We're building a folding boom for our Mars orbiter that holds two magnetometer probes away from the spacecraft's own field. It's for our own instrument team: one boom to fly and one to test, so two a year. I need the boom, the probes and a ground stand to test them on. The outer probe must sit at least 2.8 m from the wall, measured along the boom, and the inner one at least 2 m, with 0.8 m or more between them. Each probe measures three axes to ±10,000 nT and weighs about 0.2 kg. Nothing on the boom may be magnetic except what the sensing itself needs.

The wall gives you a strip 1,395 x 180 mm for feet. Folded, the boom has to stay within the strip's length and within 350 mm of the wall; it may overhang the long sides. Open, it points out at 45° over one short end. With its harness it may weigh 8 kg. Launch is 30 g in any direction, and in shade it drops to -60 °C. It opens once, within 10 s of release, locks itself and tells us it has. Whatever drives it must give at least twice the expected drag at every joint, even with any one drive element dead. The electronics box in the orbiter supplies 5 V for probes and status and 28 V pulses for release.

We'll open it many times on the ground, so it must fold again without being taken apart, and its joints mustn't carry its weight there. The hall has a flat polished table and 4 bar air. Our shop is a normal precision shop: sheet metal, casting and moulding suppliers, turning, printing, grinding, welding, milling, gear cutting, spring makers, textile work, electronics assembly and the usual catalogue parts.

## Design

**Three metres onto a 1.4 m strip**

Length comes first. A telescope would have to pay out harness over its whole stroke, and the inner probe could ride only at a section's end. Folding tubes keep the harness fixed, with one open loop at each hinge.

Two links are too few. At the 2.8 m limit, about 2.71 m lies beyond the root pivot, so each link is 1,355 mm. That leaves 40 mm of the strip for both ends, but the tip probe's wrapped box needs 40 mm beyond the root pivot and the elbow's hub another 20. Three links fit: 1,080 and 1,020 mm between pivots, then 1,000 mm to the tip probe. With 91 mm from wall to root along the boom, the tip probe stands at 3.19 m and the inner one at 2.29 m.

Each pivot stands 28 mm beside its tube, so folded tubes lie 56 mm apart. Wrapped, they are 42 mm across, which leaves 14 mm between them. The probes face away from the wall and reach 301 mm from it. A fourth link would add 56 mm and break the 350 mm limit. The root turns 135° to point the boom at 45°; the elbows turn 180°.

**Opening once, without a magnet**

Motors bring magnets and iron for a single movement, so springs drive the hinges. Each hinge has two torsion springs, one on either side of the fork, and either must do the job alone. I estimate the drag near lock at 0.17 N m: 0.10 from cold harness, the rest friction.

The elbow spring is 3 x 1.4 mm flat beryllium copper, wound on edge at 32 mm mean diameter. Its rate is E·b·w³/(12·L) = 128,000 x 1.4 x 27 / (12 x 2,390) = 169 N mm/rad, or 2.94 N mm per degree. Wound 172° when open, it gives 0.51 N m; folded, 1.04 N m. One spring is therefore three times the drag, and two are six times. Round 2.5 mm wire in the same 42 mm of coil would carry about a third more stress for this torque. The root swings less, so its wire is 3.2 x 1.5 mm, for nearly the same torques.

The pivot is a 10 mm titanium pin in two flanged bronze bushes. Bronze thrust washers keep fork and tongue apart, because titanium galls on titanium.

**Stopping it**

The springs put in 13.3 J: 2 x 0.77 N m x 3.14 rad = 4.8 J at each elbow and 3.6 J at the root. A fluid damper would thicken at -60 °C and an eddy-current one needs magnets, so the tubes take the shock by flexing. I size every hinge for 155 N m, an estimate still to be tested.

- The M6 stop screw is 38 mm from the pivot: 155 / 0.038 = 4.1 kN, or 203 MPa on 20.1 mm². Grade 2 titanium yields at 275 MPa.
- On rebound the latch takes about 155 / 0.0175 = 8.9 kN. The pivot bushes see up to 8,900 / (2 x 10 x 4.7) = 95 MPa.
- The 30 x 1 mm tube has a section modulus of 639 mm³, so it sees 243 MPa outside its socket. 6061-T6 would be close to yield, so the tubes are 7075-T6, at about 460 MPa.

The latch is a sprung 12 mm bronze pin that rides on the tongue's hub, of 20 mm radius, and drops 7.5 mm into its seat. A plain taper could be pushed out by load when friction is low. Only the first 3 mm are therefore tapered; behind them pin and seat are parallel. The seat lies slightly to one side, so the nose wedges the tongue against the stop screw and takes out the play. Forks, tongues and pivot pins are grade 5 titanium, because I estimate about 520 MPa at the latch seat.

For refolding, a nut on the latch pin's stem is run down onto the latch cap and draws the pin out. A snap switch at each hinge reports the last of the swing.

**Holding it through launch**

The folded stack is about 5 kg, so 30 g makes 1,470 N. I size each of two hold-downs for 780 N, acting 90 mm above its seat: 70 N m. Saddles on the tubes stand on each other on pairs of bronze feet, 42 mm apart, with flanks at 30°. The preload below which a foot lifts, with a test factor of 1.25, is 1.25 x (70 / 0.021 + 2 x 780 x tan 30°) = 5.3 kN. One M8 tie rod through each stack is drawn to 8 kN, which is 219 MPa before twist, in grade 5 titanium. A quarter low and settled by 0.02 mm, it keeps 5.5 kN, only 4% more than needed on an estimated mass. That case isn't shown: the stack must be weighed and the settling measured, and the preload raised if either is higher than estimated.

If every foot located in every direction, tubes and wall would fight as they warmed. So the root hinge alone places the stack along the boom, and four cones at the first hold-down place link on link. The other eight feet are wedges in grooves along the boom. Saddles are bonded with the boom folded, so the feet find their seats.

A separation nut frees each rod. A spring draws the rod 31 mm back into its catcher, and slots in the tubes and saddles let it swing out. Each tube slot lies inside a bonded titanium sleeve, which is slotted too but thicker, and takes most of the bending there. Sprung plungers part the stack.

**Probes and harness**

Each probe has three bobbins at right angles. Each bobbin holds two permalloy strips in their own drive coils, wound against each other. A feedback coil of 1,000 turns over 26 mm gives about 44,000 nT at 1 mA, well over the range needed. The formers are glass-filled PPS, since metal ones would act as shorted turns.

Two 10 mm bundles run along the tubes and are clamped on both sides of each hinge loop, ahead of the inner probe's plug. Firing leads have connectors of their own size, so they cannot be exchanged with probe leads. Quilted blankets cover the tubes, the probes and the hinges' barrels; springs and latches stay bare.

**The stand**

A 15 mm plate the size of the wall strip stands upright on a welded tube frame, so all pivots are vertical. Each link rides on an A-frame with two 80 mm air pads. Folded, these stand 435, 570 and 670 mm from the root, so the pads pass each other.

That puts the pads of the first two links about 130 mm beyond the middle. Adding up the pieces, I estimate that 1.7 and 2.0 N m would hang on the hinges. A bronze counterweight on the harness clamp at each link's outer end makes up for it: 0.64 kg x 9.81 x 0.270 m = 1.7 N m, and 0.85 x 9.81 x 0.235 = 2.0 N m. Both are cut to height only once the links have been weighed. They come off for flight, and shorter clamp screws go in.

**Making and assembling two a year**

No piece repays tooling. Hinges, saddles and brackets are milled from solid; pins, bushes and plastic rings are turned; the hold-down spiders are laser-cut sheet, bent and then faced. Bought parts include the separation nuts with load cells, switches, connectors, spring plungers, sensor cores, air bearings and fasteners.

Each hinge is built aside, its washers lapped to leave 0.2 mm of end play. Tubes are pinned and bonded from the root outward, and each hinge's springs are wound in once it is fixed. The boom is folded, and saddles and catchers are bonded where they lie. Probes, blankets and harness follow. Spring torque can be reset at the caps, and the probes unscrew.

**Check against the brief**

- Probe distances: met, 3.19 m and 2.29 m, 0.9 m apart, against 2.8, 2 and 0.8 m.
- Feet and folded size: met, with all feet on the strip, 301 mm from the wall and within the strip's length. Direction: met, 45°.
- Mass: met on paper. I budgeted 5.5 kg; adding up the pieces gives about 7.2 kg with harness, of the 8 kg allowed. To be weighed, as are the 0.2 kg probes.
- Drive margin: met on paper at the hinges, three times on one spring. Missed at the tie rods and latch pins: each has a single spring, and a second must be worked in. The cold harness drag must be measured.
- Opening time: estimated at 5 to 7 s; to be tested.
- Locking and refolding: provided at every hinge; to be tested. Life on the ground isn't shown: I need your number of openings, to work out the fatigue of tubes, bonds and stop screws.
- Status: met only in part. The switches show that each hinge has come within a degree or so of fully open, not that its latch pin has dropped. They must give way to light, non-magnetic contacts of beryllium copper that each latch pin closes only once it has dropped, to be tested cold and under the shock of locking.
- Launch: preload met on paper for 30 g across the boom, at the full 8 kN; strength in every direction to be tested. The first mode is only about 46 Hz by estimate, with two hold-downs. You must tell me the least the launch allows; a higher one would take a third.
- Non-magnetic: missed at the three snap switches, which are only low-magnetic. One sits about 100 mm from the inner probe, and its effect must be measured. The latch contacts will do away with all three.
- Range of ±10,000 nT: met on paper; to be calibrated.
- Cold: bonds and springs to be tested at -60 °C.
- Supply: voltages met on paper. The probe cores saturate with 2.9 of the 5 V, and the release units take 28 V. Whether your box gives 70 mA a probe and 3.5 A for 50 ms is still to be confirmed.
- Ground support: missed in part. Each link has its own air pads, and counterweights balance the first two links over them, which slows the opening test a little. The third link has none: its hinge parts outweigh its tip, and by estimate 1.2 N m still hangs on its hinge. It needs about 0.25 kg at the tip. How to hold that there, clear of bundle and blanket and with the boom still free to fold, has to be worked out.

Three more weak spots stay open. Without a damper, the stop screw has only 1.35 against yield, so it must change to grade 5 titanium. Both separation nuts must work, though each has two initiators; whether that will do is your decision, not yet made. And nothing stops the boom once released. On the ground it could strike someone. The tip reaches 3.16 m from the root pivot, so a bought fence 2 m high stands round the swing at 4 m, and a switch on its gate cuts the firing line when the gate is open. That cannot stop a boom already released, so whoever fires keeps the gate locked until the boom has come to rest. A webbing strap round the folded stack and the stand's plate holds the boom until everyone is outside; a cord then pulls the pin from its buckle and draws it clear of the pads. Fence and strap are left out of the model, as the table is. Aluminium tubes are heavier than carbon fibre and will bend more when one side is in the sun. How far the probes may turn with them is a question for your instrument team.

**Unproven latches and an unbalanced tip**

The model below has neither the latch contacts nor the weight at the tip yet, nor the second springs at tie rods and latch pins, nor the grade 5 stop screws. The weight holds up the first opening on the stand; the others hold up the flight boom. For the contacts I still have to find a place beside the latch pin's stem, a force that the latch spring's 2.3 N can spare, and a travel that closes them only with the pin in its seat.

design.py (build123d, millimetres) builds the pieces and their assembly, and ends with product, the parts list, where each made piece names the folder of its shop programs. Its other words: bodies: what moves as one, the first standing still; joins: how the copies of a body hold; joints: a tree, each at 0 in the pose drawn; stops: copies that meet at the end of a range; followers: pushed along until they touch; springs: their two ends; cables: drawn only; order: each copy with the way it comes from, and how far; show: about six seconds of the product at work; stands: false if it is held, hung or bolted down; mounted: what a wall, door or bench holds; part_of: the larger machine; yearly: how many are made in a year; spec: the ratings, loads, sizes and flows of such a product; tools: tool points with their payload. Part 1 of 4:

FILE: design.py
"""Folding magnetometer boom of a Mars orbiter, open on its test stand.

Three tubes fold in a Z on the root plate. Two torsion springs open each hinge, and a sprung pin locks it.
Two tie rods hold the folded stack down. The outer tube carries two three-axis fluxgate probes.
"""
from collections import defaultdict
from math import acos, atan2, cos, degrees, hypot, radians, sin, sqrt, tan

from build123d import *


# ---------------------------------------------------------------- layout
HEIGHT = 230                      # boom axis above the table
OFFSET = 28                       # pivot beside the tube axis; half the pitch of the folded stack
LINK_1, LINK_2 = 1080, 1020       # pivot to pivot
ROOT_ANGLE, ELBOW_ANGLE = 135, 180
INNER_PROBE, PROBE_GAP = 100, 900  # from the third pivot; from probe to probe
TIP_PROBE = INNER_PROBE + PROBE_GAP
STAND_OFF = 84                    # root pivot above the root plate
HOLD_DOWNS = (345, 840)           # from the root pivot, along the folded boom
SADDLES = (HOLD_DOWNS, tuple(LINK_1 - s for s in HOLD_DOWNS[::-1]), tuple(s - LINK_1 + LINK_2 for s in HOLD_DOWNS))
SUPPORTS = (670, 645, 510)        # from each link's pivot, staggered so that the pads pass when folded
TIES = ((220, 450, 560, 760, 905), (175, 340, 450, 555, 820), (400, 620, 690, 835))
TAPES = (325, 735, 930)           # plain bands on the outer link
GLUE = 0.1                        # bond line of small parts
DOWEL_PRESS = 0.02                # undersize reamers hold the dowels
SLOT_PLAY, SLOT_FLOAT = 0.03, 0.5  # of a dowel in its slot: across it, and each way along it
BREAK = 0.3                       # lead-in of bores and pins
BAR_BREAK, BAR_CORNER = 0.5, 2    # root plate and uprights: chamfer of edges and counterbores, radius of the corners

# ---------------------------------------------------------------- tubes and fittings
TUBE_D, TUBE_WALL = 30, 1         # under the blankets
# Each sleeve is located and clocked on its tube by a cross pin. Flexible epoxy is then injected through its two holes; a drop of 80 K shears it by 16 MPa at most
BOND, INJECT_D = 0.2, 2
SOCKET_D, BARREL_D = TUBE_D + 2 * BOND, 34
BOND_PIN_D, BOND_PIN_HOLE = 3, 3.02
END_GAP = 1                       # a sawn end stays off its socket's floor, so that the pin alone places the tube
SADDLE_FLOAT, CATCHER_FLOAT = 1, 0.5   # each way in the tube's holes: the saddles find their seats with the boom folded, and the epoxy fills the rest
RING_W = 8

# Hinge: the pivot is z
# Nothing damps the swing: stop screws, latches and tubes take the shock of locking
LOCK_MOMENT = 155                 # N m
# The pivot pin slips into the tongue up to its collar, and is turned by its hexagon until the cross holes meet. Its hole is the wider one, so the
# dowel finds it 0.1 or 1 degree off. Epoxy, injected through the punch hole, then takes up the play of seat and dowel
PIN_D, PIN_PLAY, PIN_SEAT, PIN_COLLAR = 10, 0.03, 10.5, (11.8, 1.2)   # the play holds for seat and journals; the collar passes the fork's bore
DOWEL_D, DOWEL_L, DOWEL_DEPTH, PIN_CROSS_HOLE = 3, 20, 30, 3.2
KNUCKLE_R, CAM_R, TONGUE_T, FORK_GAP, FORK_T = 15, 20, 18, 20, 32
BUSH_D, BUSH_PRESS, BUSH_BORE = 12, 0.04, 10.03   # the bore closes to 10 when the bush is pressed in
BUSH_FLANGE, BUSH_FLANGE_T, BUSH_SINK, BUSH_SHORT = 14.8, 1, (16, 1.2), 0.5   # the flange stops the bush short of the gap between the cheeks
# The thrust washers lie loose in their seats, and are lapped to suit the measured gap; fork and tongue scatter by 0.12 at most
WASHER_D, WASHER_BORE, WASHER_SEAT, WASHER_ROOM, END_PLAY = 18, 12.2, 0.5, 18.2, 0.2
NOSE_X, FORK_FLOOR, FORK_SHOULDER, FORK_MOUTH, FORK_PIN_X = 12, -23, -29, -59, -43
GAP_FLOOR, CAM_FLOOR, CAM_POCKET_X = -10.5, -CAM_R - 0.5, -21
NOSE_T, NOSE_STEP_X, NOSE_STEP_Y, LATCH_FACE, LATCH_FACE_X = 18, -7, -24, -42, -16
TONGUE_FACE, TONGUE_FLOOR, TONGUE_MOUTH, TONGUE_PIN_X, ARM_Y = 20.5, 26.5, 63, 46, -8
BROW, PUNCH_D = 50, 2             # where the arm leaves the hub and the cross dowel lies; hole to drive the dowel out
DOWEL_WAY = Vector(cos(radians(BROW)), sin(radians(BROW)))
ARM_X = (CAM_R - ARM_Y * DOWEL_WAY.Y) / DOWEL_WAY.X
HUB_HOLE_D, HUB_HOLE_R, HUB_HOLES = 7, 14, (110, 150, 190)   # lighten the side of the hub on which the latch only rides
BLEND_R, CORNER_R, POCKET_R = 6.5, 3.5, 4.2
THROAT_R = 8                      # between the tongue's hub and its barrel, where the shock of locking passes
THROAT_Y = -sqrt((CAM_R + THROAT_R) ** 2 - (TONGUE_FACE - THROAT_R) ** 2)
FLANGE_T, FLANGE_W, FLANGE_H, FLANGE_R, FLANGE_HOLES, FLANGE_TAP = 7, 40, 56, 5, (24, 45), 10.5
# Behind its tapered nose the latch pin is parallel, and so is the mouth of its seat: this land carries the force of locking, and no load
# lifts it, however low the friction. The seat lies beside the pin's axis, so the nose bears on one flank and wedges the tongue against the stop screw
# and the pivot pin against its bushes. Should a load press the nose back, the land bears after 0.5 of lift, or 0.2 degrees, and is still 3 deep
LATCH_D, LATCH_PLAY, LATCH_TIP, LATCH_NOSE, LATCH_END = 12, 0.03, 12.5, 3, 34
LOCK_D, LOCK_PLAY, LOCK_TAPER, LOCK_FLOOR = 12.4, 0.05, 0.1, 11   # the stop screw sets the play at the land
LOCK_SHIFT = (LOCK_D - LATCH_D + LATCH_PLAY) / 2 - LOCK_PLAY
LOCK_LAND = LATCH_TIP + LATCH_NOSE + LOCK_PLAY / LOCK_TAPER       # where the seat turns parallel, from the pivot
LATCH_RIDE = CAM_R - LATCH_TIP
LATCH_LIFT = -LATCH_FACE - LATCH_END
LATCH_POCKET, LATCH_FLOOR, LATCH_TAP, STEM_D, STEM_L, STEM_END = 7, 23, 6, 3, 30, 48
LATCH_CAP_X, LATCH_CAP_W, LATCH_CAP_T, LATCH_CAP_R, LATCH_CAP_SCREWS = (-15, 8), 14, 2, 3, ((-11, -4), (-11, 4))
LATCH_SPRING = dict(wire=0.6, outer=6.5, active_coils=12, free_length=27, fitted_length=-LATCH_FACE - LATCH_FLOOR)   # 2.3 N seated, 4.4 N riding
STOP_D, STOP_Y, STRIKER_D, SMALL_TAP = 6, -38, 4, 6
SWITCH_Y, SWITCH_X, SWITCH_SIZE, SWITCH_HOLE_X, SWITCH_PITCH = -31.5, 7.5, (6.5, 12.8, 5.8), 9, 6.5
SWITCH_Z, BUTTON_X, BUTTON_STROKE = (NOSE_T + SWITCH_SIZE[2]) / 2, 14.8, 0.7
STOP_HOLES = ((STOP_Y, 0, STOP_D), (SWITCH_Y, SWITCH_Z, STRIKER_D), (SWITCH_Y, -SWITCH_Z, STRIKER_D))  # stop, striker, vent
# A spring's legs pass right through cheek and cap, and are longer than its coil can shift, so neither shakes out. A straight arm takes the fork's leg past the tongue's hub
COIL_R, COIL_RISE, LEG_BEND, LEG_L, FORK_LEG = 16, 42, 4.5, 14, (-25.5, -8.5)
LEG_R, LEG_LEAD = hypot(COIL_R, LEG_BEND), degrees(atan2(LEG_BEND, COIL_R))
SPRING_ARM = sqrt(hypot(*FORK_LEG) ** 2 - COIL_R**2)
COIL_START = degrees(atan2(-FORK_LEG[1], -FORK_LEG[0]) + atan2(SPRING_ARM, COIL_R))   # where the arm meets the coil, from -x
# Either spring alone locks its hinge against friction and cold harness. The wire is flat and wound on edge, its thickness along the pivot
ELBOW_SPRING = dict(thickness=1.4, width=3, turns=24, preload=172, hole=3.5)    # 0.5 N m open, 1 folded
ROOT_SPRING = dict(thickness=1.5, width=3.2, turns=23, preload=126, hole=3.8)   # the same torques over a shorter swing; its legs do not enter an elbow's holes
CAP_Z = FORK_T / 2 + COIL_RISE + 2 * LEG_BEND
CAP_D, CAP_T, CAP_HEX, CAP_HOLES = 40, 5, 6, 5        # five holes and a hexagon set the preload in steps of 12 degrees
SLEEVE_D, SLEEVE_BORE, SLEEVE_L, LINER_FLANGE, LINER_L = 25, 23, 48.5, 1, 5
PIN_END, PIN_THREAD, RELIEF_D, RELIEF_L = CAP_Z + 12.5, 5, 3.8, 1.5
LINER_BORE = PIN_D + 0.2

# Hold-downs
# The root hinge alone places the stack along the boom, and cones in cups at the first hold-down alone place link on link. All other seats are wedges in
# grooves along the boom, which take no yaw and let tubes and wall grow apart. Saddles slide 0.3 on the seats at most
# Launch: 30 g across the stack of 5 kg is 780 N on a seat, 90 above it, or 70 N m. With a test factor of 1.25 and the spread of the flanks, a wedge lifts
# below 5.3 kN of preload, and a cone, under 46 N m of yaw, below 4.2. The rod's 8 kN are set by the release unit's load cell; a quarter less and 0.02 of settling leave 5.5
LAUNCH_LOAD, STACK_CENTRE = 780, 90
PAD_T, ROD_PAD_T, PAD_H, HORN_Y, SADDLE_R, SADDLE_ENDS, SADDLE_PIN_X, ROD_SADDLE_L = 12, 24, 54, (12, 16), 24, (-22, 34), -17.5, 44
SADDLE_INJECT_X, ROD_INJECT_X = 16, 17
SLOT_W, SLOT_ENDS = 10, (-12, 28)   # the rod swings out along this slot
CONE_Z, CONE_D, CONE_H, CONE_FLANGE, CONE_FOOT, CONE_SHANK, CONE_SEAT, CUP_DRILL = 21, 8, 2.5, 12, 1, 5, 7, 4.5
FLANK, FLANK_PLAY, GROOVE_W, CUP_DEPTH = 30, 0.02, 6, 3   # of cones and wedges alike: degrees from the way they lift
FLANK_RUN = tan(radians(FLANK))
CONE_STEM, CONE_END = CONE_SHANK - GLUE / 2, 1 - CONE_FOOT - CONE_SEAT
PAD_Y = CONE_FOOT - OFFSET        # only the bronze flanges of cones and wedges touch the next saddle
PUSHER_AT, PUSHER_D, PUSHER_L, PUSHER_PIN, PUSHER_OUT, PUSHER_STROKE = (3, 11.5), 4, 10, 2, 3, 2.5   # spring plungers part link from link
ROD_D, ROD_GUIDE, ROD_HOLE, ROD_STROKE, ROD_REACH, ROD_THREAD = 8, 8.3, 9.5, 31, 5 * OFFSET, 14
CATCHER_D, CATCHER_HEAD_D, CATCHER_FACE, CATCHER_END, CATCHER_FLOOR, CATCHER_SEAT = 18, 22, 21, 46, -23.5, -4
CATCHER_BORE, CATCHER_SPRING_BORE, CATCHER_THREAD, CATCHER_TAP, CATCHER_CAP_HEX, KEY_HOLE = 15, 11.8, 16, 9, 18, 9.5
HEAD_D, HEAD_L, HEAD_THREAD, HEAD_HEX, ROD_WASHER_BORE, ROD_WASHER_T = 14.6, 12, 8, 8, 8.2, 1.5
WASHER_Y = CATCHER_SEAT + ROD_STROKE
HEAD_Y = WASHER_Y + ROD_WASHER_T
CATCHER_CAP_L = CATCHER_END - HEAD_Y - HEAD_L
ROD_SPRING = dict(wire=0.9, outer=11.2, active_coils=14, free_length=57, fitted_length=WASHER_Y - CATCHER_FLOOR)   # 8.6 N clamped, 1.5 N drawn back
SEAT_D, SEAT_H, SEAT_PCD, SEAT_BORE, SEAT_LIP, SEAT_MOUTH = 56, 18, 29, 17.4, 3, 15.1
SEAT_FIX, SEAT_TAP = 23.5, 9.5    # two dowels and two screws of its own keep the seat in place while the release unit is out
SEAT_SCREW_Z, KICK, KICK_STROKE, KICK_GUIDE = 6, 4, 3.5, 13.2   # the plunger can sink further than the stack pushes it
KICK_SPRING = dict(wire=1.3, outer=16.2, active_coils=3, free_length=18, fitted_length=SEAT_H - SEAT_LIP - 3)
# The legs point near the middle of the folded stack, so that its load runs along them. The sheet is annealed grade 2, bent on three
# thicknesses, which stretches it by 14 %; top and feet are then faced parallel
SPIDER_SHEET, SPIDER_SKIM, SPIDER_R, SPIDER_SLOPE, SPIDER_W, SPIDER_PAD, SPIDER_KNEE = 5, 0.5, 15, 70, 20, 30, 31
SPIDER_TOP, SPIDER_HOLE, SPIDER_DOWEL, SPIDER_END, SPIDER_TOE_R, SPIDER_EYE = STAND_OFF - SEAT_H, 84, 94, 100, 4, 10
SPIDER_T = SPIDER_SHEET - SPIDER_SKIM
SPIDER_SLANT = (SPIDER_TOP + SPIDER_SKIM - SPIDER_T - (2 * SPIDER_R + SPIDER_SHEET) * (1 - cos(radians(SPIDER_SLOPE)))) / sin(radians(SPIDER_SLOPE))
RELEASE_D, RELEASE_L, ROOT_DOWEL_D = 30, 42, 4
SPIDER_PAIRS = ((SPIDER_DOWEL, 0, ROOT_DOWEL_D), (SEAT_FIX, 45, DOWEL_D))   # dowels of the plate and of the seat: radius, angle of the hole, diameter; the slot lies opposite

# Probe: z points away from the tube
BRACKET_SIZE, BRACKET_R, BRACKET_FACE, BRACKET_T, BRACKET_END, BRACKET_PIN_X, SPOT_FACE = 72, 10, 18, 3, 48, 42, 5.8
PROBE_D, PROBE_H, PROBE_WALL, LID_T = 64, 53, 1, 2.5
BASE_RIM, BASE_T, BASE_WEB, BASE_WELL = 4, 7, 3, 38
PROBE_BOLTS, PROBE_DOWELS, PROBE_DOWEL_D = 40, ((26, 11), (-26, -11)), 2.5
POST_Y, POST_D, POST_FLATS, POST_FLAT_L, POST_WASHER_T = 23, 7, 5.5, 6, 0.5
INSULATOR_D, INSULATOR_T, CLOSE_HOLE, SINK_D, POST_TAP = 7, 2, 3.2, 6.8, 10
CUBE, CUBE_Z, EAR_T, EAR_SPAN, FOOT_D, FOOT_SPAN, SKEW, BOBBIN_D = 30, 19, 3, 56, 8, 12, 7, 12
FRAME_DOWELS, FRAME_DOWEL_SEAT = ((FOOT_SPAN / 2, POST_Y), (-FOOT_SPAN / 2, -POST_Y)), 6.5
# Each axis has two strip cores side by side, each in its own winding, wound against the other. The probe's 3960 turns on 0.025 mm2 reach
# 0.75 T with 2.9 of the 5 V at 9.6 kHz; the current then rises to 70 mA, or 1800 A/m, thirteen times what saturates the strip
CORE, CORE_SLEEVE, DRIVE_D, CORE_PITCH = (1, 0.025, 28), (1.1, 1.6), 2.4, 3.5
BOBBIN_BORE, BOBBIN_CORE, BOBBIN_FLANGE, SENSE_D, FEEDBACK_D = DRIVE_D + GLUE, 8, 2, 10, 11.6
BOARD_D, BOARD_T, SPACER_D, SPACER_T = 60, 1.6, 4, 2
BOARD_Z = BASE_T + SPACER_T
BOARD_TOP, BOARD_NOTCH = BOARD_Z + BOARD_T, (FOOT_SPAN + FOOT_D + 1, POST_Y - FOOT_D / 2 - 0.5, FOOT_D / 2)   # width, from, radius
# Nano-D, MIL-DTL-32139, 21 pins, right-angled: two rows of contacts, their tails staggered in four rows, and two screws
PLUG_W, PLUG_H, PLUG_X, SOCKET_SCREWS = 13.4, 3.4, (19, 32, 42), 10.7
CONTACT_ROWS, CONTACT_PITCH, TAIL_PITCH, TAIL_X = (11, 10), 0.635, 1.27, 19.8
BOARD_SCREW_D, BOARD_SCREW_X = 1.6, 27
BOARD_SCREWS = ((BOARD_SCREW_X, SOCKET_SCREWS / 2), (BOARD_SCREW_X, -SOCKET_SCREWS / 2), (-BOARD_SCREW_X, 0))
PLUG_Z, PLUG_WINDOW = BOARD_TOP + PLUG_H / 2, (PLUG_W + 1, BOARD_TOP + PLUG_H + 0.5)
LEAD_D, LEAD_NOTCH, PAD_PITCH = 0.3, 2.2, 2.54
LEAD_SPOTS = ((1, CORE_PITCH / 2), (4.5, 0.4), (5.4, 0.4))   # drive, sense and feedback coil
COIL_PADS = [[[(x - 3 * (k - 1), y + side * PAD_PITCH / 2) for side in (1, -1)] for k in range(3)] for x, y in ((-22, 7), (-20, -13), (3, -7))]

# Harness and blankets
BUNDLE_D, BUNDLE_PITCH, WIRE_D, RELEASE_WIRE_D, GAUGE_WIRE_D = 10, 12.4, 2.5, 4, 2
COLLAR_AT, COLLAR_W, COLLAR_L, CLAMP_W, CLAMP_Z, CLAMP_CAP_H, CLAMP_SCREWS, CLAMP_TAP = 120, 10, 26, 36, 28.5, 8, 29, 7
COLLAR_PIN_X = 9
CLAMP_BORE = BUNDLE_D - 0.8       # squeezes the wrapped bundles
WEIGHT_L, WEIGHT_W, WEIGHT_H, WEIGHT_WEB, WEIGHT_SINK = 50, 48, (31, 41), 4, 5.2   # counterweights of the first two links, for the ground test only
WRAP_T, CUFF_T, SEAM = 4, 5, 2    # blanket, blanket over the hinges, open seam in degrees
WRAP_R = BARREL_D / 2 + WRAP_T
BOX_W, BOX_HOLE = 44, BARREL_D + 0.5
BOX_HALF = BRACKET_SIZE / 2 + WRAP_T
OUTER_COLLAR = (INNER_PROBE + BOX_HALF + SADDLES[2][0] - ROD_PAD_T / 2) / 2
TIE_W, TIE_T, TIE_Z = 14, 0.5, 25.5
HOOD_HALF, HOOD_DROP, HOOD_HOLE = 48, 54, SEAT_D + 0.4
VENT_D, PANEL_HOLE = 4, PROBE_D + 0.2
TENT_T, SKIRT_H, SKIRT_EDGE, GUSSET = 1, 24, 34, (60, 8, 22)   # the outer layer tents from each box to its drum and to the tube; height, corner and length there
FLAP_L, FLAP_OUT, FLAP_T, FLAP_R = 50, 10, 2, 3               # the tip's blanket closes in a flap that stands out below

# Root
PLATE_X, PLATE_W, PLATE_T = (-1310, 85), 180, 15
ROOT_X, ROOT_R, ROOT_FOOT, ROOT_FOOT_X, ROOT_FOOT_W, ROOT_H = (-28, 10), 6, 6, (-44, 26), 92, 57
ROOT_BOLTS = [(x, y) for x in (-36, 18) for y in (-38, 38)]
ROOT_DOWELS, ROOT_POCKET, DOWEL_SEAT, PLATE_SINK = [(-9, -38), (-9, 38)], (28, 30, 24), 8, (11, 6.5)
SHELF_X, SHELF_Y, SHELF_W, SHELF_L, SHELF_DROP, SHELF_T, SHELF_R = -160, -25, 136, 40, 30, 2, 2
# Micro-D, MIL-DTL-83513: piece, pins and place. The firing lines have sockets of their own size and stand apart; a finger fits between any two
SHELF_PLUGS = (("Root plug", 21, 56), ("Status plug", 15, 32), ("Root plug", 21, 8), ("Firing socket", 9, -30), ("Firing socket", 9, -54))
SHELF_PLUG_Z, SHELF_BOLTS, PLUG_CUT_W, PLUG_BACK = 24, [(x, -20) for x in (-56, 0, 56)], 6.8, 18
ROOT_CLAMP_AT, ROOT_CLAMP_L, ROOT_CLAMP_FOOT, ROOT_CLAMP_BOLTS = (SHELF_X + SHELF_PLUGS[1][2], 50), 64, 4, 54
CLIPS, CLIP_Y, CLIP_Z, GAUGE_BESIDE = (-530, -680), 52, 4.5, 3.2   # a load cell's cable runs beside each firing cable

FRAME_SPAN, NODE, FRAME_X, FRAME_TOP, FRAME_FOOT = 955, 60, -117, 255, (180, 100, 8)
FRAME_FLOOR = FRAME_FOOT[2] - HEIGHT
STRUT_D, STRUT_WALL, STRUT_CONE, STRUT_TIP, STRUT_SPIGOT = 35, 2, 50, 22, 15
UPRIGHT_W, UPRIGHT_T, UPRIGHT_SHIFT, UPRIGHT_OVER = 110, 12, -35, 25
UPRIGHT_Y = (FRAME_FLOOR, FRAME_TOP + UPRIGHT_OVER)
UPRIGHT_BOLTS = [(x, y) for x in (-35, 35) for y in (-72, 0, 72)]
UPRIGHTS = (FRAME_X + UPRIGHT_SHIFT, FRAME_X - FRAME_SPAN + UPRIGHT_SHIFT)
STUB_D, STUB_H, STUB_L, STUB_RELIEF, NODE_TAP = 30, 18, 14, (6.2, 2.5), 17
CONE_BORE, CONE_VENT, CONE_FLOOR = 22, 8, 30
FOOT_R, ANCHOR_D, ANCHOR_PITCH = 10, 11, 150
PAD_D, PAD_SPAN, AIR_PAD_T, AIR_GAP, PAD_STUD = 80, 116, 16, 0.02, 94
BAR_Z, BAR_SIZE, STRAP_W, STRAP_R, STRAP_EAR, STRAP_BOSS = 68, (25, 160, 16), 14, 24, 28.5, 30
HOSE_D, MANIFOLD, MANIFOLD_PORT, MANIFOLD_TAP, FITTING_AT, FITTING_PORT = 6, (12, 52, 20), 9, 10, 26, (18, 13)
STRAP_GAP, CRADLE_EAR_H, STRAP_EAR_H = 1, 7.5, 4.5
BAR_HOLES, BAR_HOLE_D, UNION = (42, 73), 5.5, (12, 34)   # spare holes in each bar; the hose union's diameter and length
PROP_D, BRACE_D, BRACE_SPREAD = 8, 4, (30, 10)
MANIFOLD_X = -(BAR_SIZE[0] + MANIFOLD[0]) / 2
PROP_L = HEIGHT - STRAP_BOSS - BAR_Z - BAR_SIZE[2]
BRACE_LEAN = degrees(atan2(BRACE_SPREAD[0] - BRACE_SPREAD[1], PROP_L))

LOW = (Align.CENTER, Align.CENTER, Align.MIN)
HIGH = (Align.CENTER, Align.CENTER, Align.MAX)
CUT = Mode.SUBTRACT


# ================================================================ sketches and features that several pieces use
def half_section(*points):
    """A turned outline of (radius, z) points."""
    with BuildSketch(Plane.XZ) as sketch:
        Polygon(*points, align=None)
    return sketch.sketch


def ring_section(bore, outside, z0, z1, lead=0.0):
    a, b = bore / 2, outside / 2
    if not lead:
        return half_section((a, z0), (b, z0), (b, z1), (a, z1))
    return half_section((a + lead, z0), (b - lead, z0), (b, z0 + lead), (b, z1 - lead), (b - lead, z1), (a + lead, z1), (a, z1 - lead), (a, z0 + lead))


def drilled(at, along, d, depth, point=True, mouth=0.0, thread=None):
    """A drilled hole to subtract: depth of the full diameter, countersink on the radius, thread as (diameter, depth)."""
    top = thread[0] / 2 if thread else d / 2
    outline = [(0, 0), (top + mouth, 0)] + [(top, mouth)] * bool(mouth)
    if thread and thread[1] < depth:
        outline += [(top, thread[1]), (d / 2, thread[1])]
    outline += [(top if thread and thread[1] >= depth else d / 2, depth), (0, depth + point * d / 2 / tan(radians(59)))]
    return Plane(origin=at, z_dir=along) * Solid.revolve(Face(Wire.make_polygon([(r, 0, z) for r, z in outline])), 360, Axis.Z)


PITCH = {1.6: 0.35, 2: 0.4, 2.5: 0.45, 3: 0.5, 4: 0.7, 5: 0.8, 6: 1, 8: 1.25}
CLEARANCE = {1.6: 1.8, 2: 2.2, 2.5: 2.9, 3: 3.4, 4: 4.5, 5: 5.5, 6: 6.6, 8: 9}


def tapped(at, along, d, depth):
    """A blind tapped hole, drilled three pitches deeper than its thread."""
    return drilled(at, along, d - PITCH[d], depth + 3 * PITCH[d], thread=(d, depth))


def cross_hole(x, y, along, d):
    """Through both walls of a sleeve whose axis lies at y."""
    return drilled(Vector(x, y) - Vector(along) * BARREL_D, along, d, 2 * BARREL_D, False)


def dowel_slot(d):
    """Length and width. One dowel of a pair stands in a reamed hole; the other's slot points at it, and only keeps the piece from turning."""
    return d + 2 * SLOT_FLOAT, d + SLOT_PLAY


def flat_bar(centre, length, width, thickness):
    """A sawn bar below z = 0, with no sharp edge left."""
    with BuildPart() as bar:
        with BuildSketch():
            with Locations(centre):
                RectangleRounded(length, width, BAR_CORNER)
        extrude(amount=-thickness)
        chamfer(bar.edges().filter_by(Plane.XY), BAR_BREAK)
    return bar.part


def corner_near(sketch, *points):
    return [sketch.vertices().sort_by_distance((*p, 0))[0] for p in points]


def across(x):
    """The plane across the tube at x: its sketch has y to the right and z up."""
    return Plane.YZ.offset(x)


def sideways(y):
    """The plane along the tube at y: its sketch has x to the right and z up, and it looks toward -y."""
    return Plane.XZ.offset(-y)


def lug_section(x, thickness, reach):
    """The barrel of a hinge half, with a slab that blends out of it toward the pivot."""
    with BuildSketch(across(x)) as sketch:
        with Locations((-OFFSET, 0)):
            Circle(BARREL_D / 2)
            Rectangle(OFFSET + reach, thickness, align=(Align.MIN, Align.CENTER))
        y = sqrt(BARREL_D**2 - thickness**2) / 2 - OFFSET
        fillet(corner_near(sketch, (y, thickness / 2), (y, -thickness / 2)), BLEND_R)
    return sketch.sketch


def tangent_point(point, radius, side):
    """Where a line from the point touches a circle about the origin."""
    angle = atan2(point[1], point[0]) + side * acos(radius / hypot(*point))
    return radius * cos(angle), radius * sin(angle)


# ================================================================ hinge
def fork_head(spring):
    """What all forks share: cheeks, cam pocket, latch bore and switch seats."""
    heel = (FORK_SHOULDER, GAP_FLOOR + 3)
    with BuildPart() as fork:
        extrude(lug_section(FORK_SHOULDER, FORK_T, KNUCKLE_R + 1), amount=KNUCKLE_R + 1 - FORK_SHOULDER)
        with BuildSketch() as plan:
            Circle(KNUCKLE_R)
            Polygon(heel, (FORK_SHOULDER, -2 * OFFSET), (NOSE_X, -2 * OFFSET), (NOSE_X, 0), tangent_point(heel, KNUCKLE_R, -1), align=None)
            fillet(corner_near(plan, (NOSE_X, -sqrt(KNUCKLE_R**2 - NOSE_X**2))), BLEND_R)
        extrude(amount=BARREL_D, both=True, mode=Mode.INTERSECT)
        with BuildSketch(sideways(GAP_FLOOR)):
            Rectangle(4 * OFFSET, FORK_GAP)
        extrude(amount=-OFFSET, mode=CUT)
        with BuildSketch(sideways(CAM_FLOOR)):
            with Locations((CAM_POCKET_X, 0)):
                RectangleRounded(2 * OFFSET, FORK_GAP, POCKET_R, align=(Align.MIN, Align.CENTER))
        extrude(amount=-OFFSET, mode=CUT)
        for side in (1, -1):
            with BuildSketch(Plane.XY.offset(side * NOSE_T / 2)):
                with Locations((NOSE_STEP_X, NOSE_STEP_Y)):
                    RectangleRounded(OFFSET, OFFSET, CORNER_R, align=(Align.MIN, Align.MAX))
            extrude(amount=side * BARREL_D, mode=CUT)
            add(drilled((0, 0, side * FORK_T / 2), (0, 0, -side), *BUSH_SINK, False), mode=CUT)
            add(drilled((0, 0, side * (FORK_T / 2 - BUSH_SINK[1])), (0, 0, -side), BUSH_D, FORK_T / 2, False, BREAK), mode=CUT)
            add(drilled((*FORK_LEG, side * FORK_T / 2), (0, 0, -side), spring["hole"], FORK_T / 2, False, BREAK), mode=CUT)
            for y in (-SWITCH_PITCH / 2, SWITCH_PITCH / 2):
                add(tapped((SWITCH_HOLE_X, SWITCH_Y + y, side * NOSE_T / 2), (0, 0, -side), 2, SMALL_TAP), mode=CUT)
        with Locations((LATCH_FACE_X, LATCH_FACE, 0)):
            Box(2 * OFFSET, OFFSET, BARREL_D, align=(Align.MIN, Align.MAX, Align.CENTER), mode=CUT)
        add(drilled((0, LATCH_FACE, 0), (0, 1, 0), LATCH_D, GAP_FLOOR - LATCH_FACE, False, BREAK), mode=CUT)
        for x, z in LATCH_CAP_SCREWS:
            add(tapped((x, LATCH_FACE, z), (0, 1, 0), 2, SMALL_TAP), mode=CUT)
    return fork.part


def make_hinge_fork():
    with BuildPart() as fork:
        add(fork_head(ELBOW_SPRING))
        with BuildSketch(across(FORK_MOUTH)):
            with Locations((-OFFSET, 0)):
                Circle(BARREL_D / 2)
        extrude(amount=FORK_SHOULDER - FORK_MOUTH)
        add(drilled((FORK_MOUTH, -OFFSET, 0), (1, 0, 0), SOCKET_D, FORK_FLOOR - FORK_MOUTH, False, 0.5), mode=CUT)
        add(cross_hole(FORK_PIN_X, -OFFSET, (0, 1, 0), BOND_PIN_HOLE), mode=CUT)
        add(cross_hole(FORK_PIN_X, -OFFSET, (0, 0, 1), INJECT_D), mode=CUT)
    return fork.part


def make_root_fork():
    with BuildPart() as fork:
        add(fork_head(ROOT_SPRING))
        with BuildSketch(across(FORK_SHOULDER)):
            with Locations((-OFFSET, 0)):
                RectangleRounded(FLANGE_W, FLANGE_H, FLANGE_R)
                with GridLocations(*FLANGE_HOLES, 2, 2):
                    Circle(CLEARANCE[5] / 2, mode=CUT)
                with Locations((0, -FLANGE_HOLES[1] / 2)):
                    Circle(DOWEL_D / 2, mode=CUT)
                with Locations((0, FLANGE_HOLES[1] / 2)):
                    SlotOverall(*dowel_slot(DOWEL_D), rotation=90, mode=CUT)
        extrude(amount=-FLANGE_T)
        with BuildSketch(sideways(GAP_FLOOR)):
            Rectangle(4 * OFFSET, FORK_GAP)
        extrude(amount=-OFFSET, mode=CUT)
    return fork.part


def lock_radius(r):
    """Of the latch's nose, at r from the pivot."""
    return (LATCH_D - LATCH_PLAY) / 2 - LOCK_TAPER * (LATCH_TIP + LATCH_NOSE - r)


def make_hinge_tongue():
    """The hub is the cam on which the latch pin rides until it drops into its seat."""
    centre = Vector(TONGUE_FACE - THROAT_R, THROAT_Y)
    throat, brow = centre.normalized() * CAM_R, DOWEL_WAY * CAM_R
    with BuildPart() as tongue:
        with BuildSketch(across(TONGUE_FACE)):
            with Locations((-OFFSET, 0)):
                Circle(BARREL_D / 2)
        extrude(amount=TONGUE_MOUTH - TONGUE_FACE)
        extrude(lug_section(TONGUE_FACE, TONGUE_T, ARM_Y), amount=ARM_X - TONGUE_FACE)
        with BuildSketch():
            with BuildLine():
                ThreePointArc(brow, (-CAM_R, 0), throat)
                RadiusArc(throat, (TONGUE_FACE, centre.Y), THROAT_R)
                Polyline((TONGUE_FACE, centre.Y), (TONGUE_FACE, -OFFSET), (ARM_X, -OFFSET), (ARM_X, ARM_Y), brow)
            make_face()
            with Locations(*[(HUB_HOLE_R * cos(a), HUB_HOLE_R * sin(a)) for a in map(radians, HUB_HOLES)]):
                Circle(HUB_HOLE_D / 2, mode=CUT)
        extrude(amount=TONGUE_T / 2, both=True)
        with BuildSketch(Plane.XY.shift_origin((LOCK_SHIFT, 0, 0))):
            Polygon((0, -CAM_R - 1), (LOCK_D / 2, -CAM_R - 1), (LOCK_D / 2, -LOCK_LAND), (lock_radius(LOCK_FLOOR) + LOCK_SHIFT, -LOCK_FLOOR), (0, -LOCK_FLOOR), align=None)
        revolve(axis=Axis((LOCK_SHIFT, 0, 0), (0, 1, 0)), mode=CUT)
        add(drilled((TONGUE_MOUTH, -OFFSET, 0), (-1, 0, 0), SOCKET_D, TONGUE_MOUTH - TONGUE_FLOOR, False, 0.5), mode=CUT)
        for side in (1, -1):
            add(drilled((0, 0, side * TONGUE_T / 2), (0, 0, -side), WASHER_ROOM, WASHER_SEAT, False), mode=CUT)
            add(drilled((0, 0, side * (TONGUE_T / 2 - WASHER_SEAT)), (0, 0, -side), PIN_SEAT, TONGUE_T / 2, False, BREAK), mode=CUT)
        for y, z, d in STOP_HOLES:
            add(drilled((TONGUE_FACE, y, z), (1, 0, 0), d, TONGUE_FLOOR - TONGUE_FACE + 1, False), mode=CUT)
        add(drilled(brow, -brow, DOWEL_D - DOWEL_PRESS, DOWEL_DEPTH), mode=CUT)
        add(drilled(brow, -brow, PUNCH_D, 2 * CAM_R + 1), mode=CUT)
        add(cross_hole(TONGUE_PIN_X, -OFFSET, (0, 1, 0), BOND_PIN_HOLE), mode=CUT)
        add(cross_hole(TONGUE_PIN_X, -OFFSET, (0, 0, 1), INJECT_D), mode=CUT)
    return tongue.part


def pivot_pin_outline():
    """The turned pin from end to end: thread, relief, blank for the hexagon and journal at each, and the seat with its collar between them."""
    r, hexagon, neck = (PIN_D - PIN_PLAY) / 2, 3.45, CAP_Z + CAP_T - BREAK
    root, crest, seat, face = RELIEF_D / 2, PIN_THREAD / 2, (PIN_SEAT - PIN_PLAY) / 2, TONGUE_T / 2 - WASHER_SEAT
    collar, top = PIN_COLLAR[0] / 2, face + PIN_COLLAR[1]
    end = [(r, CAP_Z - 0.25), (r - 0.25, CAP_Z), (hexagon, CAP_Z), (hexagon, neck), (root, neck), (root, neck + RELIEF_L),
           (crest, neck + RELIEF_L + crest - root), (crest, PIN_END - crest + root), (root, PIN_END), (0, PIN_END)]
    return [(x, -z) for x, z in end[::-1]] + [(r, -face), (seat, 1 - face), (seat, face), (collar, face), (collar, top), (r, top)] + end


def make_pivot_pin():
    with BuildPart() as pin:
        revolve(half_section(*pivot_pin_outline()), Axis.Z)
        for side in (1, -1):
            with BuildSketch(Plane.XY.offset(side * CAP_Z)):
                Circle(PIN_D)
                RegularPolygon((CAP_HEX - PIN_PLAY) / 2, 6, major_radius=False, mode=CUT)
            extrude(amount=side * CAP_T, mode=CUT)
        add(drilled(DOWEL_WAY * PIN_D, -DOWEL_WAY, PIN_CROSS_HOLE, 2 * PIN_D), mode=CUT)
    return pin.part


def make_pivot_bush():
    bore, r, low, shoulder = BUSH_BORE / 2, (BUSH_D + BUSH_PRESS) / 2, FORK_GAP / 2 + BUSH_SHORT, FORK_T / 2 - BUSH_SINK[1]
    high = shoulder + BUSH_FLANGE_T
    with BuildPart() as bush:
        revolve(half_section((bore + BREAK, low), (r - BREAK, low), (r, low + BREAK), (r, shoulder), (BUSH_FLANGE / 2, shoulder), (BUSH_FLANGE / 2, high),
                             (bore + BREAK, high), (bore, high - BREAK), (bore, low + BREAK)), Axis.Z)
    return bush.part


def make_thrust_washer():
    with BuildPart() as washer:
        revolve(ring_section(WASHER_BORE, WASHER_D, TONGUE_T / 2 - WASHER_SEAT, (FORK_GAP - END_PLAY) / 2), Axis.Z)
    return washer.part


def make_spring_sleeve():
    with BuildPart() as sleeve:
        revolve(ring_section(SLEEVE_BORE, SLEEVE_D, 0, SLEEVE_L, BREAK), Axis.Z)
    return sleeve.part


def make_sleeve_liner():
    """Free on the pin and in the sleeve, since PTFE would lose a press fit in the cold; its flange keeps it in."""
    bore, seat = LINER_BORE / 2, (SLEEVE_BORE - GLUE) / 2
    with BuildPart() as liner:
        revolve(half_section((bore, -LINER_FLANGE), (SLEEVE_D / 2, -LINER_FLANGE), (SLEEVE_D / 2, 0), (seat, 0), (seat, LINER_L - 0.5), (seat - 0.5, LINER_L), (bore, LINER_L)), Axis.Z)
    return liner.part


CAP_OUTLINE = [(0, 0), (CAP_D / 2 - 0.5, 0), (CAP_D / 2, 0.5), (CAP_D / 2, CAP_T - 0.5), (CAP_D / 2 - 0.5, CAP_T), (0, CAP_T)]


def make_spring_cap():
    with BuildPart() as cap:
        revolve(half_section(*CAP_OUTLINE), Axis.Z)
        with BuildSketch():
            RegularPolygon(CAP_HEX / 2, 6, major_radius=False)
        extrude(amount=CAP_T, mode=CUT)
        for start, spring in ((180, ELBOW_SPRING), (0, ROOT_SPRING)):
            for z, way in ((0, 1), (CAP_T, -1)):
                with PolarLocations(LEG_R, CAP_HOLES, start):
                    add(drilled((0, 0, z), (0, 0, way), spring["hole"], CAP_T, False, BREAK), mode=CUT)
    return cap.part


def coil_angle(spring):
    return 360 * spring["turns"] - COIL_START - LEG_LEAD


def torsion_spring(spring, hand):
    """A coil that winds tighter as the hinge folds, with a leg in the fork and one in the cap."""
    coil = Edge.make_helix(COIL_RISE * 360 / coil_angle(spring), COIL_RISE, COIL_R, (0, 0, LEG_BEND)).rotate(Axis.Z, 180 + COIL_START)
    with BuildPart() as part:
        with BuildLine() as path:
            add(coil)
            arm = Line(coil @ 0, coil @ 0 + (Vector(*FORK_LEG, LEG_BEND) - coil @ 0) * (1 - LEG_BEND / SPRING_ARM))
            for start, heading, out in ((arm @ 1, arm % 1, Vector(0, 0, -1)), (coil @ 1, coil % 1, Vector(0, 0, 1))):
                flat = Vector(heading.X, heading.Y).normalized()
                knee = start + (flat * (1 - abs(heading.Z)) + out * heading.dot(flat)) * LEG_BEND
                TangentArc(start, knee, tangent=heading)
                Line(knee, knee + out * LEG_L)
        with BuildSketch(Plane((*FORK_LEG, -LEG_L), x_dir=arm % 1, z_dir=(0, 0, 1))):
            Rectangle(spring["thickness"], spring["width"])
        sweep(path=path.wire(), is_frenet=True)
        if hand < 0:
            mirror(about=Plane.XY, mode=Mode.REPLACE)
    return part.part


def make_right_hand_spring():
    return torsion_spring(ELBOW_SPRING, 1)


def make_left_hand_spring():
    return torsion_spring(ELBOW_SPRING, -1)


def make_right_hand_root_spring():
    return torsion_spring(ROOT_SPRING, 1)


def make_left_hand_root_spring():
    return torsion_spring(ROOT_SPRING, -1)


def make_latch_pin():
    """z is the distance from the pivot. The spring lies in its pocket, round a screw whose nut jacks the pin out when the boom is folded again."""
    r = (LATCH_D - LATCH_PLAY) / 2
    with BuildPart() as pin:
        revolve(half_section((0, LATCH_TIP), (lock_radius(LATCH_TIP) - BREAK, LATCH_TIP), (lock_radius(LATCH_TIP + BREAK), LATCH_TIP + BREAK), (r, LATCH_TIP + LATCH_NOSE),
                             (r, LATCH_END - BREAK), (r - BREAK, LATCH_END), (0, LATCH_END)), Axis.Z)
        add(drilled((0, 0, LATCH_END), (0, 0, -1), LATCH_POCKET, LATCH_END - LATCH_FLOOR, False), mode=CUT)
        add(tapped((0, 0, LATCH_FLOOR), (0, 0, -1), STEM_D, LATCH_TAP), mode=CUT)
    return pin.part


def screw_cap(thread, pitch, length, bore, flats, head):
    """A threaded plug with a hexagon head; z = 0 under the head."""
    r, root = thread / 2, thread / 2 - 0.7 * pitch
    with BuildPart() as cap:
        revolve(half_section((bore / 2, -length), (root, -length), (r, r - root - length), (r, -1.2 * pitch), (root, -1.2 * pitch), (root, 0), (bore / 2, 0)), Axis.Z)
        with BuildSketch():
            RegularPolygon(flats / 2, 6, major_radius=False)
            Circle(bore / 2, mode=CUT)
        extrude(amount=head)
    return cap.part


def make_latch_cap():
    with BuildPart() as cap:
        with BuildSketch():
            with Locations((sum(LATCH_CAP_X) / 2, 0)):
                RectangleRounded(LATCH_CAP_X[1] - LATCH_CAP_X[0], LATCH_CAP_W, LATCH_CAP_R)
            Circle(CLEARANCE[STEM_D] / 2, mode=CUT)
            with Locations(*LATCH_CAP_SCREWS):
                Circle(CLEARANCE[2] / 2, mode=CUT)
        extrude(amount=LATCH_CAP_T)
    return cap.part


def coil_spring(spring):
    with BuildPart() as coil:
        revolve(ring_section(spring["outer"] - 2 * spring["wire"], spring["outer"], 0, spring["fitted_length"]), Axis.Z)
    return coil.part


def make_latch_spring():
    return coil_spring(LATCH_SPRING)


def make_switch_body():
    with BuildPart() as body:
        with Locations((SWITCH_X, 0, 0)):
            Box(*SWITCH_SIZE, align=(Align.MIN, Align.CENTER, Align.CENTER))
            with GridLocations(0, 5, 1, 3):
                Box(3.5, 0.9, 0.5, align=(Align.MAX, Align.CENTER, Align.CENTER))
        with Locations((SWITCH_HOLE_X, 0)), GridLocations(0, SWITCH_PITCH, 1, 2):
            Cylinder(1.05, 10, mode=CUT)
        with Locations((BUTTON_X - 3, 0, 0)):
            Box(4, 1.3, 3, align=(Align.MIN, Align.CENTER, Align.CENTER), mode=CUT)
    return body.part


def make_switch_button():
    with BuildPart() as button:
        with Locations((BUTTON_X, 0, 0)):
            Box(3, 1.2, 2.9, align=(Align.MAX, Align.CENTER, Align.CENTER))
    return button.part


# ================================================================ tubes, saddles and tie rods
TUBE_ENDS = [(TONGUE_FLOOR + END_GAP, end) for end in (LINK_1 + FORK_FLOOR - END_GAP, LINK_2 + FORK_FLOOR - END_GAP, TIP_PROBE + 30)]
TUBE_PINS = ((TONGUE_PIN_X, LINK_1 + FORK_PIN_X), (TONGUE_PIN_X, LINK_2 + FORK_PIN_X), (TONGUE_PIN_X,))
COLLARS = ((COLLAR_AT, LINK_1 - COLLAR_AT), (COLLAR_AT, LINK_2 - COLLAR_AT), (OUTER_COLLAR,))
# Upright pins, by the place of their fitting. The rod saddles are pinned by their catchers
FITTING_PINS = [{s: s + COLLAR_PIN_X for s in COLLARS[k]} | others for k, others in enumerate((
    {s: s + SADDLE_PIN_X for s in SADDLES[0]}, {s: s - SADDLE_PIN_X for s in SADDLES[1]}, {INNER_PROBE: INNER_PROBE + BRACKET_PIN_X, TIP_PROBE: TIP_PROBE - BRACKET_PIN_X}))]
FITTING_HOLES = [[(x, BOND_PIN_D + 2 * SADDLE_FLOAT if s in SADDLES[k] else BOND_PIN_HOLE) for s, x in FITTING_PINS[k].items()] for k in range(3)]
TUBE_SLOTS = [[(s + way * sum(SLOT_ENDS) / 2, SLOT_ENDS[1] - SLOT_ENDS[0]) for s in SADDLES[k]] for k, way in enumerate((1, -1))]

def boom_tube(k):
    with BuildPart() as tube:
        with BuildSketch(across(TUBE_ENDS[k][0])):
            Circle(TUBE_D / 2)
            Circle(TUBE_D / 2 - TUBE_WALL, mode=CUT)
        extrude(amount=TUBE_ENDS[k][1] - TUBE_ENDS[k][0])
        with BuildSketch(Plane.XZ):
            with Locations(*[(x, 0) for x in TUBE_PINS[k]]):
                Circle(BOND_PIN_HOLE / 2)
            if k < 2:
                with Locations(*[(x, 0) for x, _ in TUBE_SLOTS[k]]):
                    SlotOverall(TUBE_SLOTS[k][0][1], SLOT_W)
            else:
                with Locations(*[(x, 0) for x in SADDLES[k]]):
                    Circle(CATCHER_D / 2 + CATCHER_FLOAT)
        extrude(amount=TUBE_D, both=True, mode=CUT)
        for x, d in FITTING_HOLES[k]:
            add(cross_hole(x, 0, (0, 0, 1), d), mode=CUT)
    return tube.part


def make_root_tube():
    return boom_tube(0)


def make_middle_tube():
    return boom_tube(1)


def make_outer_tube():
    return boom_tube(2)


def make_blanket_ring():
    with BuildPart() as ring:
        revolve(ring_section(SOCKET_D, BARREL_D, -RING_W / 2, RING_W / 2, BREAK), Axis.Z)
    return ring.part


def saddle_body(ends, pad, reach, inject):
    """A sleeve with pads that meet the next saddles of the folded stack; the harness passes between their horns, and the preload through the crown below it."""
    waist, tip = HORN_Y
    with BuildPart() as saddle:
        with BuildSketch(across(ends[0])):
            Circle(BARREL_D / 2)
        extrude(amount=ends[1] - ends[0])
        with BuildSketch(Plane.YZ) as section:
            horns = [(way, y) for way, y in ((-1, PAD_Y), (1, reach)) if abs(y) > SADDLE_R]
            if len(horns) < 2:
                Circle(SADDLE_R)
            for way, y in horns:
                upper = [(0, SADDLE_R), (way * waist, SADDLE_R), (way * tip, PAD_H / 2), (y, PAD_H / 2)]
                Polygon(*(upper + [(a, -b) for a, b in upper[::-1]])[::-way], align=None)
            fillet(corner_near(section, *[(way * waist, z) for way, _ in horns for z in (SADDLE_R, -SADDLE_R)]), BLEND_R)
            with Locations((reach, 0)):
                Rectangle(OFFSET, 2 * OFFSET, align=(Align.MIN, Align.CENTER), mode=CUT)
        extrude(amount=pad / 2, both=True)
        for x, way in zip(ends, (1, -1)):
            add(drilled((x, 0, 0), (way, 0, 0), SOCKET_D, ends[1] - ends[0], False, 0.5), mode=CUT)
        for z in (CONE_Z, -CONE_Z):
            add(drilled((0, PAD_Y, z), (0, 1, 0), CONE_SHANK, CONE_SEAT), mode=CUT)
        add(drilled((PUSHER_AT[0], PAD_Y, PUSHER_AT[1]), (0, 1, 0), PUSHER_D + GLUE, PUSHER_L, False), mode=CUT)
        add(cross_hole(inject, 0, (0, 0, 1), INJECT_D), mode=CUT)
    return saddle.part


def groove_section(plane, *places):
    """Of the grooves for the wedges; the sketch's y is the way they lift, and each place is the middle of a mouth."""
    with BuildSketch(plane) as sketch:
        with Locations(*places):
            floor = GROOVE_W / 2 - CUP_DEPTH * FLANK_RUN
            Polygon((-floor, -CUP_DEPTH), (floor, -CUP_DEPTH), (GROOVE_W / 2, 0), (-GROOVE_W / 2, 0), align=None)
    return sketch.sketch


def slotted_saddle():
    with BuildPart() as saddle:
        add(saddle_body(SADDLE_ENDS, PAD_T, OFFSET, SADDLE_INJECT_X))
        add(cross_hole(SADDLE_PIN_X, 0, (0, 0, 1), BOND_PIN_HOLE), mode=CUT)
        with BuildSketch(Plane.XZ):
            with Locations((sum(SLOT_ENDS) / 2, 0)):
                SlotOverall(SLOT_ENDS[1] - SLOT_ENDS[0], SLOT_W)
        extrude(amount=OFFSET, both=True, mode=CUT)
    return saddle.part


def make_saddle():
    with BuildPart() as saddle:
        add(slotted_saddle())
        for z in (CONE_Z, -CONE_Z):
            add(drilled((0, OFFSET, z), (0, -1, 0), CUP_DRILL, CUP_DEPTH + 0.5), mode=CUT)
            with Locations(Plane((0, OFFSET, z), z_dir=(0, -1, 0))):
                Cone(CONE_D / 2, 0, CONE_D / 2 / FLANK_RUN, align=LOW, mode=CUT)
    return saddle.part


def make_grooved_saddle():
    with BuildPart() as saddle:
        add(slotted_saddle())
        extrude(groove_section(Plane.ZY, (CONE_Z, OFFSET), (-CONE_Z, OFFSET)), amount=PAD_T, both=True, mode=CUT)
    return saddle.part


def make_rod_saddle():
    with BuildPart() as saddle:
        add(saddle_body((-ROD_SADDLE_L / 2, ROD_SADDLE_L / 2), ROD_PAD_T, CATCHER_FACE, ROD_INJECT_X))
        add(drilled((0, -OFFSET, 0), (0, 1, 0), CATCHER_D, 2 * OFFSET), mode=CUT)
    return saddle.part


def make_cone():
    """Its flange takes the preload, and its cone the shear."""
    r, shank, flange = CONE_D / 2 - FLANK_PLAY, CONE_STEM / 2, CONE_FLANGE / 2
    with BuildPart() as cone:
        revolve(half_section((0, CONE_END), (shank, CONE_END), (shank, -CONE_FOOT), (flange, -CONE_FOOT), (flange, 0), (r, 0), (r - CONE_H * FLANK_RUN, CONE_H), (0, CONE_H)), Axis.Z)
    return cone.part


def make_wedge():
    """Its flange takes the preload, and its ridge, along x, the shear across the boom. It is bonded with its sides flush with the saddle's."""
    with BuildPart() as wedge:
        Cylinder(CONE_STEM / 2, -CONE_END, align=HIGH)
        Box(PAD_T, CONE_FLANGE, CONE_FOOT, align=HIGH)
        with BuildSketch(Plane.YZ):
            Trapezoid(GROOVE_W - 2 * FLANK_PLAY, CONE_H, 90 - FLANK, align=(Align.CENTER, Align.MIN))
        extrude(amount=PAD_T / 2, both=True)
    return wedge.part


def make_pusher_body():
    with BuildPart() as body:
        Cylinder(PUSHER_D / 2, PUSHER_L, align=HIGH)
        Cylinder(PUSHER_PIN / 2 + 0.05, PUSHER_L - 1, align=HIGH, mode=CUT)
    return body.part


def make_pusher_pin():
    with BuildPart() as pin:
        with Locations((0, 0, PUSHER_OUT)):
            Cylinder(PUSHER_PIN / 2, 2 * PUSHER_OUT, align=HIGH)
    return pin.part


def make_catcher():
    """Runs across the tube, guides the tie rod and catches it after release; z is measured from the tube's axis."""
    r, head, nose, face = (CATCHER_D - GLUE) / 2, CATCHER_HEAD_D / 2, PAD_Y + 0.5, CATCHER_FACE
    with BuildPart() as catcher:
        revolve(half_section((0, nose), (r - 0.5, nose), (r, nose + 0.5), (r, face), (head, face), (head, CATCHER_END - BREAK), (head - BREAK, CATCHER_END), (0, CATCHER_END)), Axis.Z)
        for d, floor in ((CATCHER_THREAD, CATCHER_END - CATCHER_TAP), (CATCHER_BORE, CATCHER_SEAT), (CATCHER_SPRING_BORE, CATCHER_FLOOR), (ROD_GUIDE, nose)):
            add(drilled((0, 0, CATCHER_END), (0, 0, -1), d, CATCHER_END - floor, False), mode=CUT)
    return catcher.part


def make_catcher_cap():
    return screw_cap(CATCHER_THREAD, 1, CATCHER_CAP_L, KEY_HOLE, CATCHER_CAP_HEX, 2.5)


def make_tie_rod():
    top, r, lead = HEAD_Y + HEAD_THREAD, ROD_D / 2, 0.8
    with BuildPart() as rod:
        revolve(half_section((0, -ROD_REACH), (r - lead, -ROD_REACH), (r, lead - ROD_REACH), (r, top - lead), (r - lead, top), (0, top)), Axis.Z)
    return rod.part


def make_rod_head():
    """Screwed on, and welded in the floor of its socket. A key turns the rod into the release unit, to 8 kN: 250 MPa with the twist of its lubricated thread."""
    with BuildPart() as head:
        revolve(half_section((0, 0), (HEAD_D / 2 - BREAK, 0), (HEAD_D / 2, BREAK), (HEAD_D / 2, HEAD_L - BREAK), (HEAD_D / 2 - BREAK, HEAD_L), (0, HEAD_L)), Axis.Z)
        Cylinder(ROD_D / 2, HEAD_L, align=LOW, mode=CUT)
        with BuildSketch(Plane.XY.offset(HEAD_L)):
            RegularPolygon((HEAD_HEX + 0.1) / 2, 6, major_radius=False)
        extrude(amount=HEAD_THREAD - HEAD_L, mode=CUT)
    return head.part


def make_rod_washer():
    """The head turns on it, and the spring lifts it off the catcher's step. Both its faces stay dry: they hold 9 N m against the 1.6 with which the thread would run back."""
    with BuildPart() as washer:
        revolve(ring_section(ROD_WASHER_BORE, HEAD_D, 0, ROD_WASHER_T), Axis.Z)
    return washer.part


def make_rod_spring():
    return coil_spring(ROD_SPRING)


# ================================================================ hold-downs on the root plate
def make_spider():
    """Four legs bent from one sheet. Its cut edges are dressed before bending; it is stress relieved before facing, and crack tested before painting"""
    slope, outer, top = radians(SPIDER_SLOPE), SPIDER_R + SPIDER_SHEET, SPIDER_TOP + SPIDER_SKIM
    down, normal = Vector(cos(slope), -sin(slope)), Vector(sin(slope), cos(slope))
    knee = Vector(SPIDER_KNEE, top - outer)
    ankle = knee + normal * (outer + SPIDER_R) + down * SPIDER_SLANT
    with BuildPart() as leg:
        with BuildSketch(Plane.XZ):
            with BuildLine():
                for a, b in ((outer, SPIDER_R), (SPIDER_R, outer)):
                    Line((0, knee.Y + a), knee + Vector(0, a))
                    RadiusArc(knee + Vector(0, a), knee + normal * a, a)
                    Line(knee + normal * a, ankle - normal * b)
                    RadiusArc(ankle - normal * b, ankle - Vector(0, b), -b)
                    Line(ankle - Vector(0, b), (SPIDER_END, ankle.Y - b))
                Line((0, top), (0, top - SPIDER_SHEET))
                Line((SPIDER_END, ankle.Y - outer), (SPIDER_END, ankle.Y - SPIDER_R))
            make_face()
        extrude(amount=SPIDER_W / 2, both=True)
        fillet(leg.edges().filter_by(Axis.Z).group_by(Axis.X)[-1], SPIDER_TOE_R)
    with BuildPart() as spider:
        with Locations((0, 0, top)):
            Cylinder(SPIDER_PAD, SPIDER_SHEET, align=HIGH)
        with PolarLocations(0, 4):
            add(leg.part)
        Box(3 * SPIDER_END, 3 * SPIDER_END, SPIDER_TOP, align=LOW, mode=Mode.INTERSECT)
        with BuildSketch():
            Circle(SPIDER_EYE / 2)
            with PolarLocations(SEAT_PCD / 2, 4):
                Circle(CLEARANCE[4] / 2)
            with PolarLocations(SPIDER_HOLE, 4):
                Circle(CLEARANCE[5] / 2)
            with PolarLocations(SEAT_FIX, 2, -45):
                Circle(CLEARANCE[4] / 2)
            for r, turn, d in SPIDER_PAIRS:
                with PolarLocations(r, 1, turn):
                    Circle(d / 2)
                with PolarLocations(r, 1, turn + 180):
                    SlotOverall(*dowel_slot(d))
        extrude(amount=SPIDER_TOP, mode=CUT)
    return spider.part


def seat_outline():
    r = SEAT_D / 2
    return [(SEAT_BORE / 2, 0), (r - 0.5, 0), (r, 0.5), (r, SEAT_H - 0.5), (r - 0.5, SEAT_H), (SEAT_MOUTH / 2, SEAT_H), (SEAT_MOUTH / 2, SEAT_H - SEAT_LIP), (SEAT_BORE / 2, SEAT_H - SEAT_LIP)]


def make_seat():
    with BuildPart() as seat:
        revolve(half_section(*seat_outline()), Axis.Z)
        with Locations((0, 0, SEAT_H)), PolarLocations(SEAT_PCD / 2, 4, 45):
            CounterBoreHole(CLEARANCE[4] / 2, 4, SEAT_H - SEAT_SCREW_Z)
        extrude(groove_section(Plane.YZ, (CONE_Z, SEAT_H), (-CONE_Z, SEAT_H)), amount=SEAT_D, both=True, mode=CUT)
        for side in (1, -1):
            add(drilled((0, side * SEAT_FIX, 0), (0, 0, 1), DOWEL_D - DOWEL_PRESS, DOWEL_SEAT), mode=CUT)
            add(tapped((side * SEAT_FIX, 0, 0), (0, 0, 1), 4, SEAT_TAP), mode=CUT)
    return seat.part


def make_kick_off_plunger():
    flange, lip, nose = KICK_SPRING["fitted_length"], SEAT_H - SEAT_LIP, (SEAT_MOUTH - 0.2) / 2
    with BuildPart() as plunger:
        revolve(half_section((ROD_HOLE / 2, KICK_STROKE), (KICK_GUIDE / 2, KICK_STROKE), (KICK_GUIDE / 2, flange), (SEAT_BORE / 2 - 0.15, flange), (SEAT_BORE / 2 - 0.15, lip), (nose, lip),
                             (nose, SEAT_H + KICK - BREAK), (nose - BREAK, SEAT_H + KICK), (ROD_HOLE / 2, SEAT_H + KICK)), Axis.Z)
    return plunger.part


def make_kick_off_spring():
    return coil_spring(KICK_SPRING)


def make_release_unit():
    """A separation nut, its segments open. It hangs on a load cell inside its flange."""
    with BuildPart() as unit:
        Cylinder(19, 7, align=HIGH)
        Cylinder(RELEASE_D / 2 - 3, RELEASE_L, align=HIGH)
        with Locations((0, 0, -14)):
            Cylinder(RELEASE_D / 2, RELEASE_L - 20, align=HIGH)
        Cylinder(ROD_HOLE / 2, 12, align=HIGH, mode=CUT)
        with PolarLocations(SEAT_PCD / 2, 4):
            Cylinder(2, 7, align=HIGH, mode=CUT)
    return unit.part
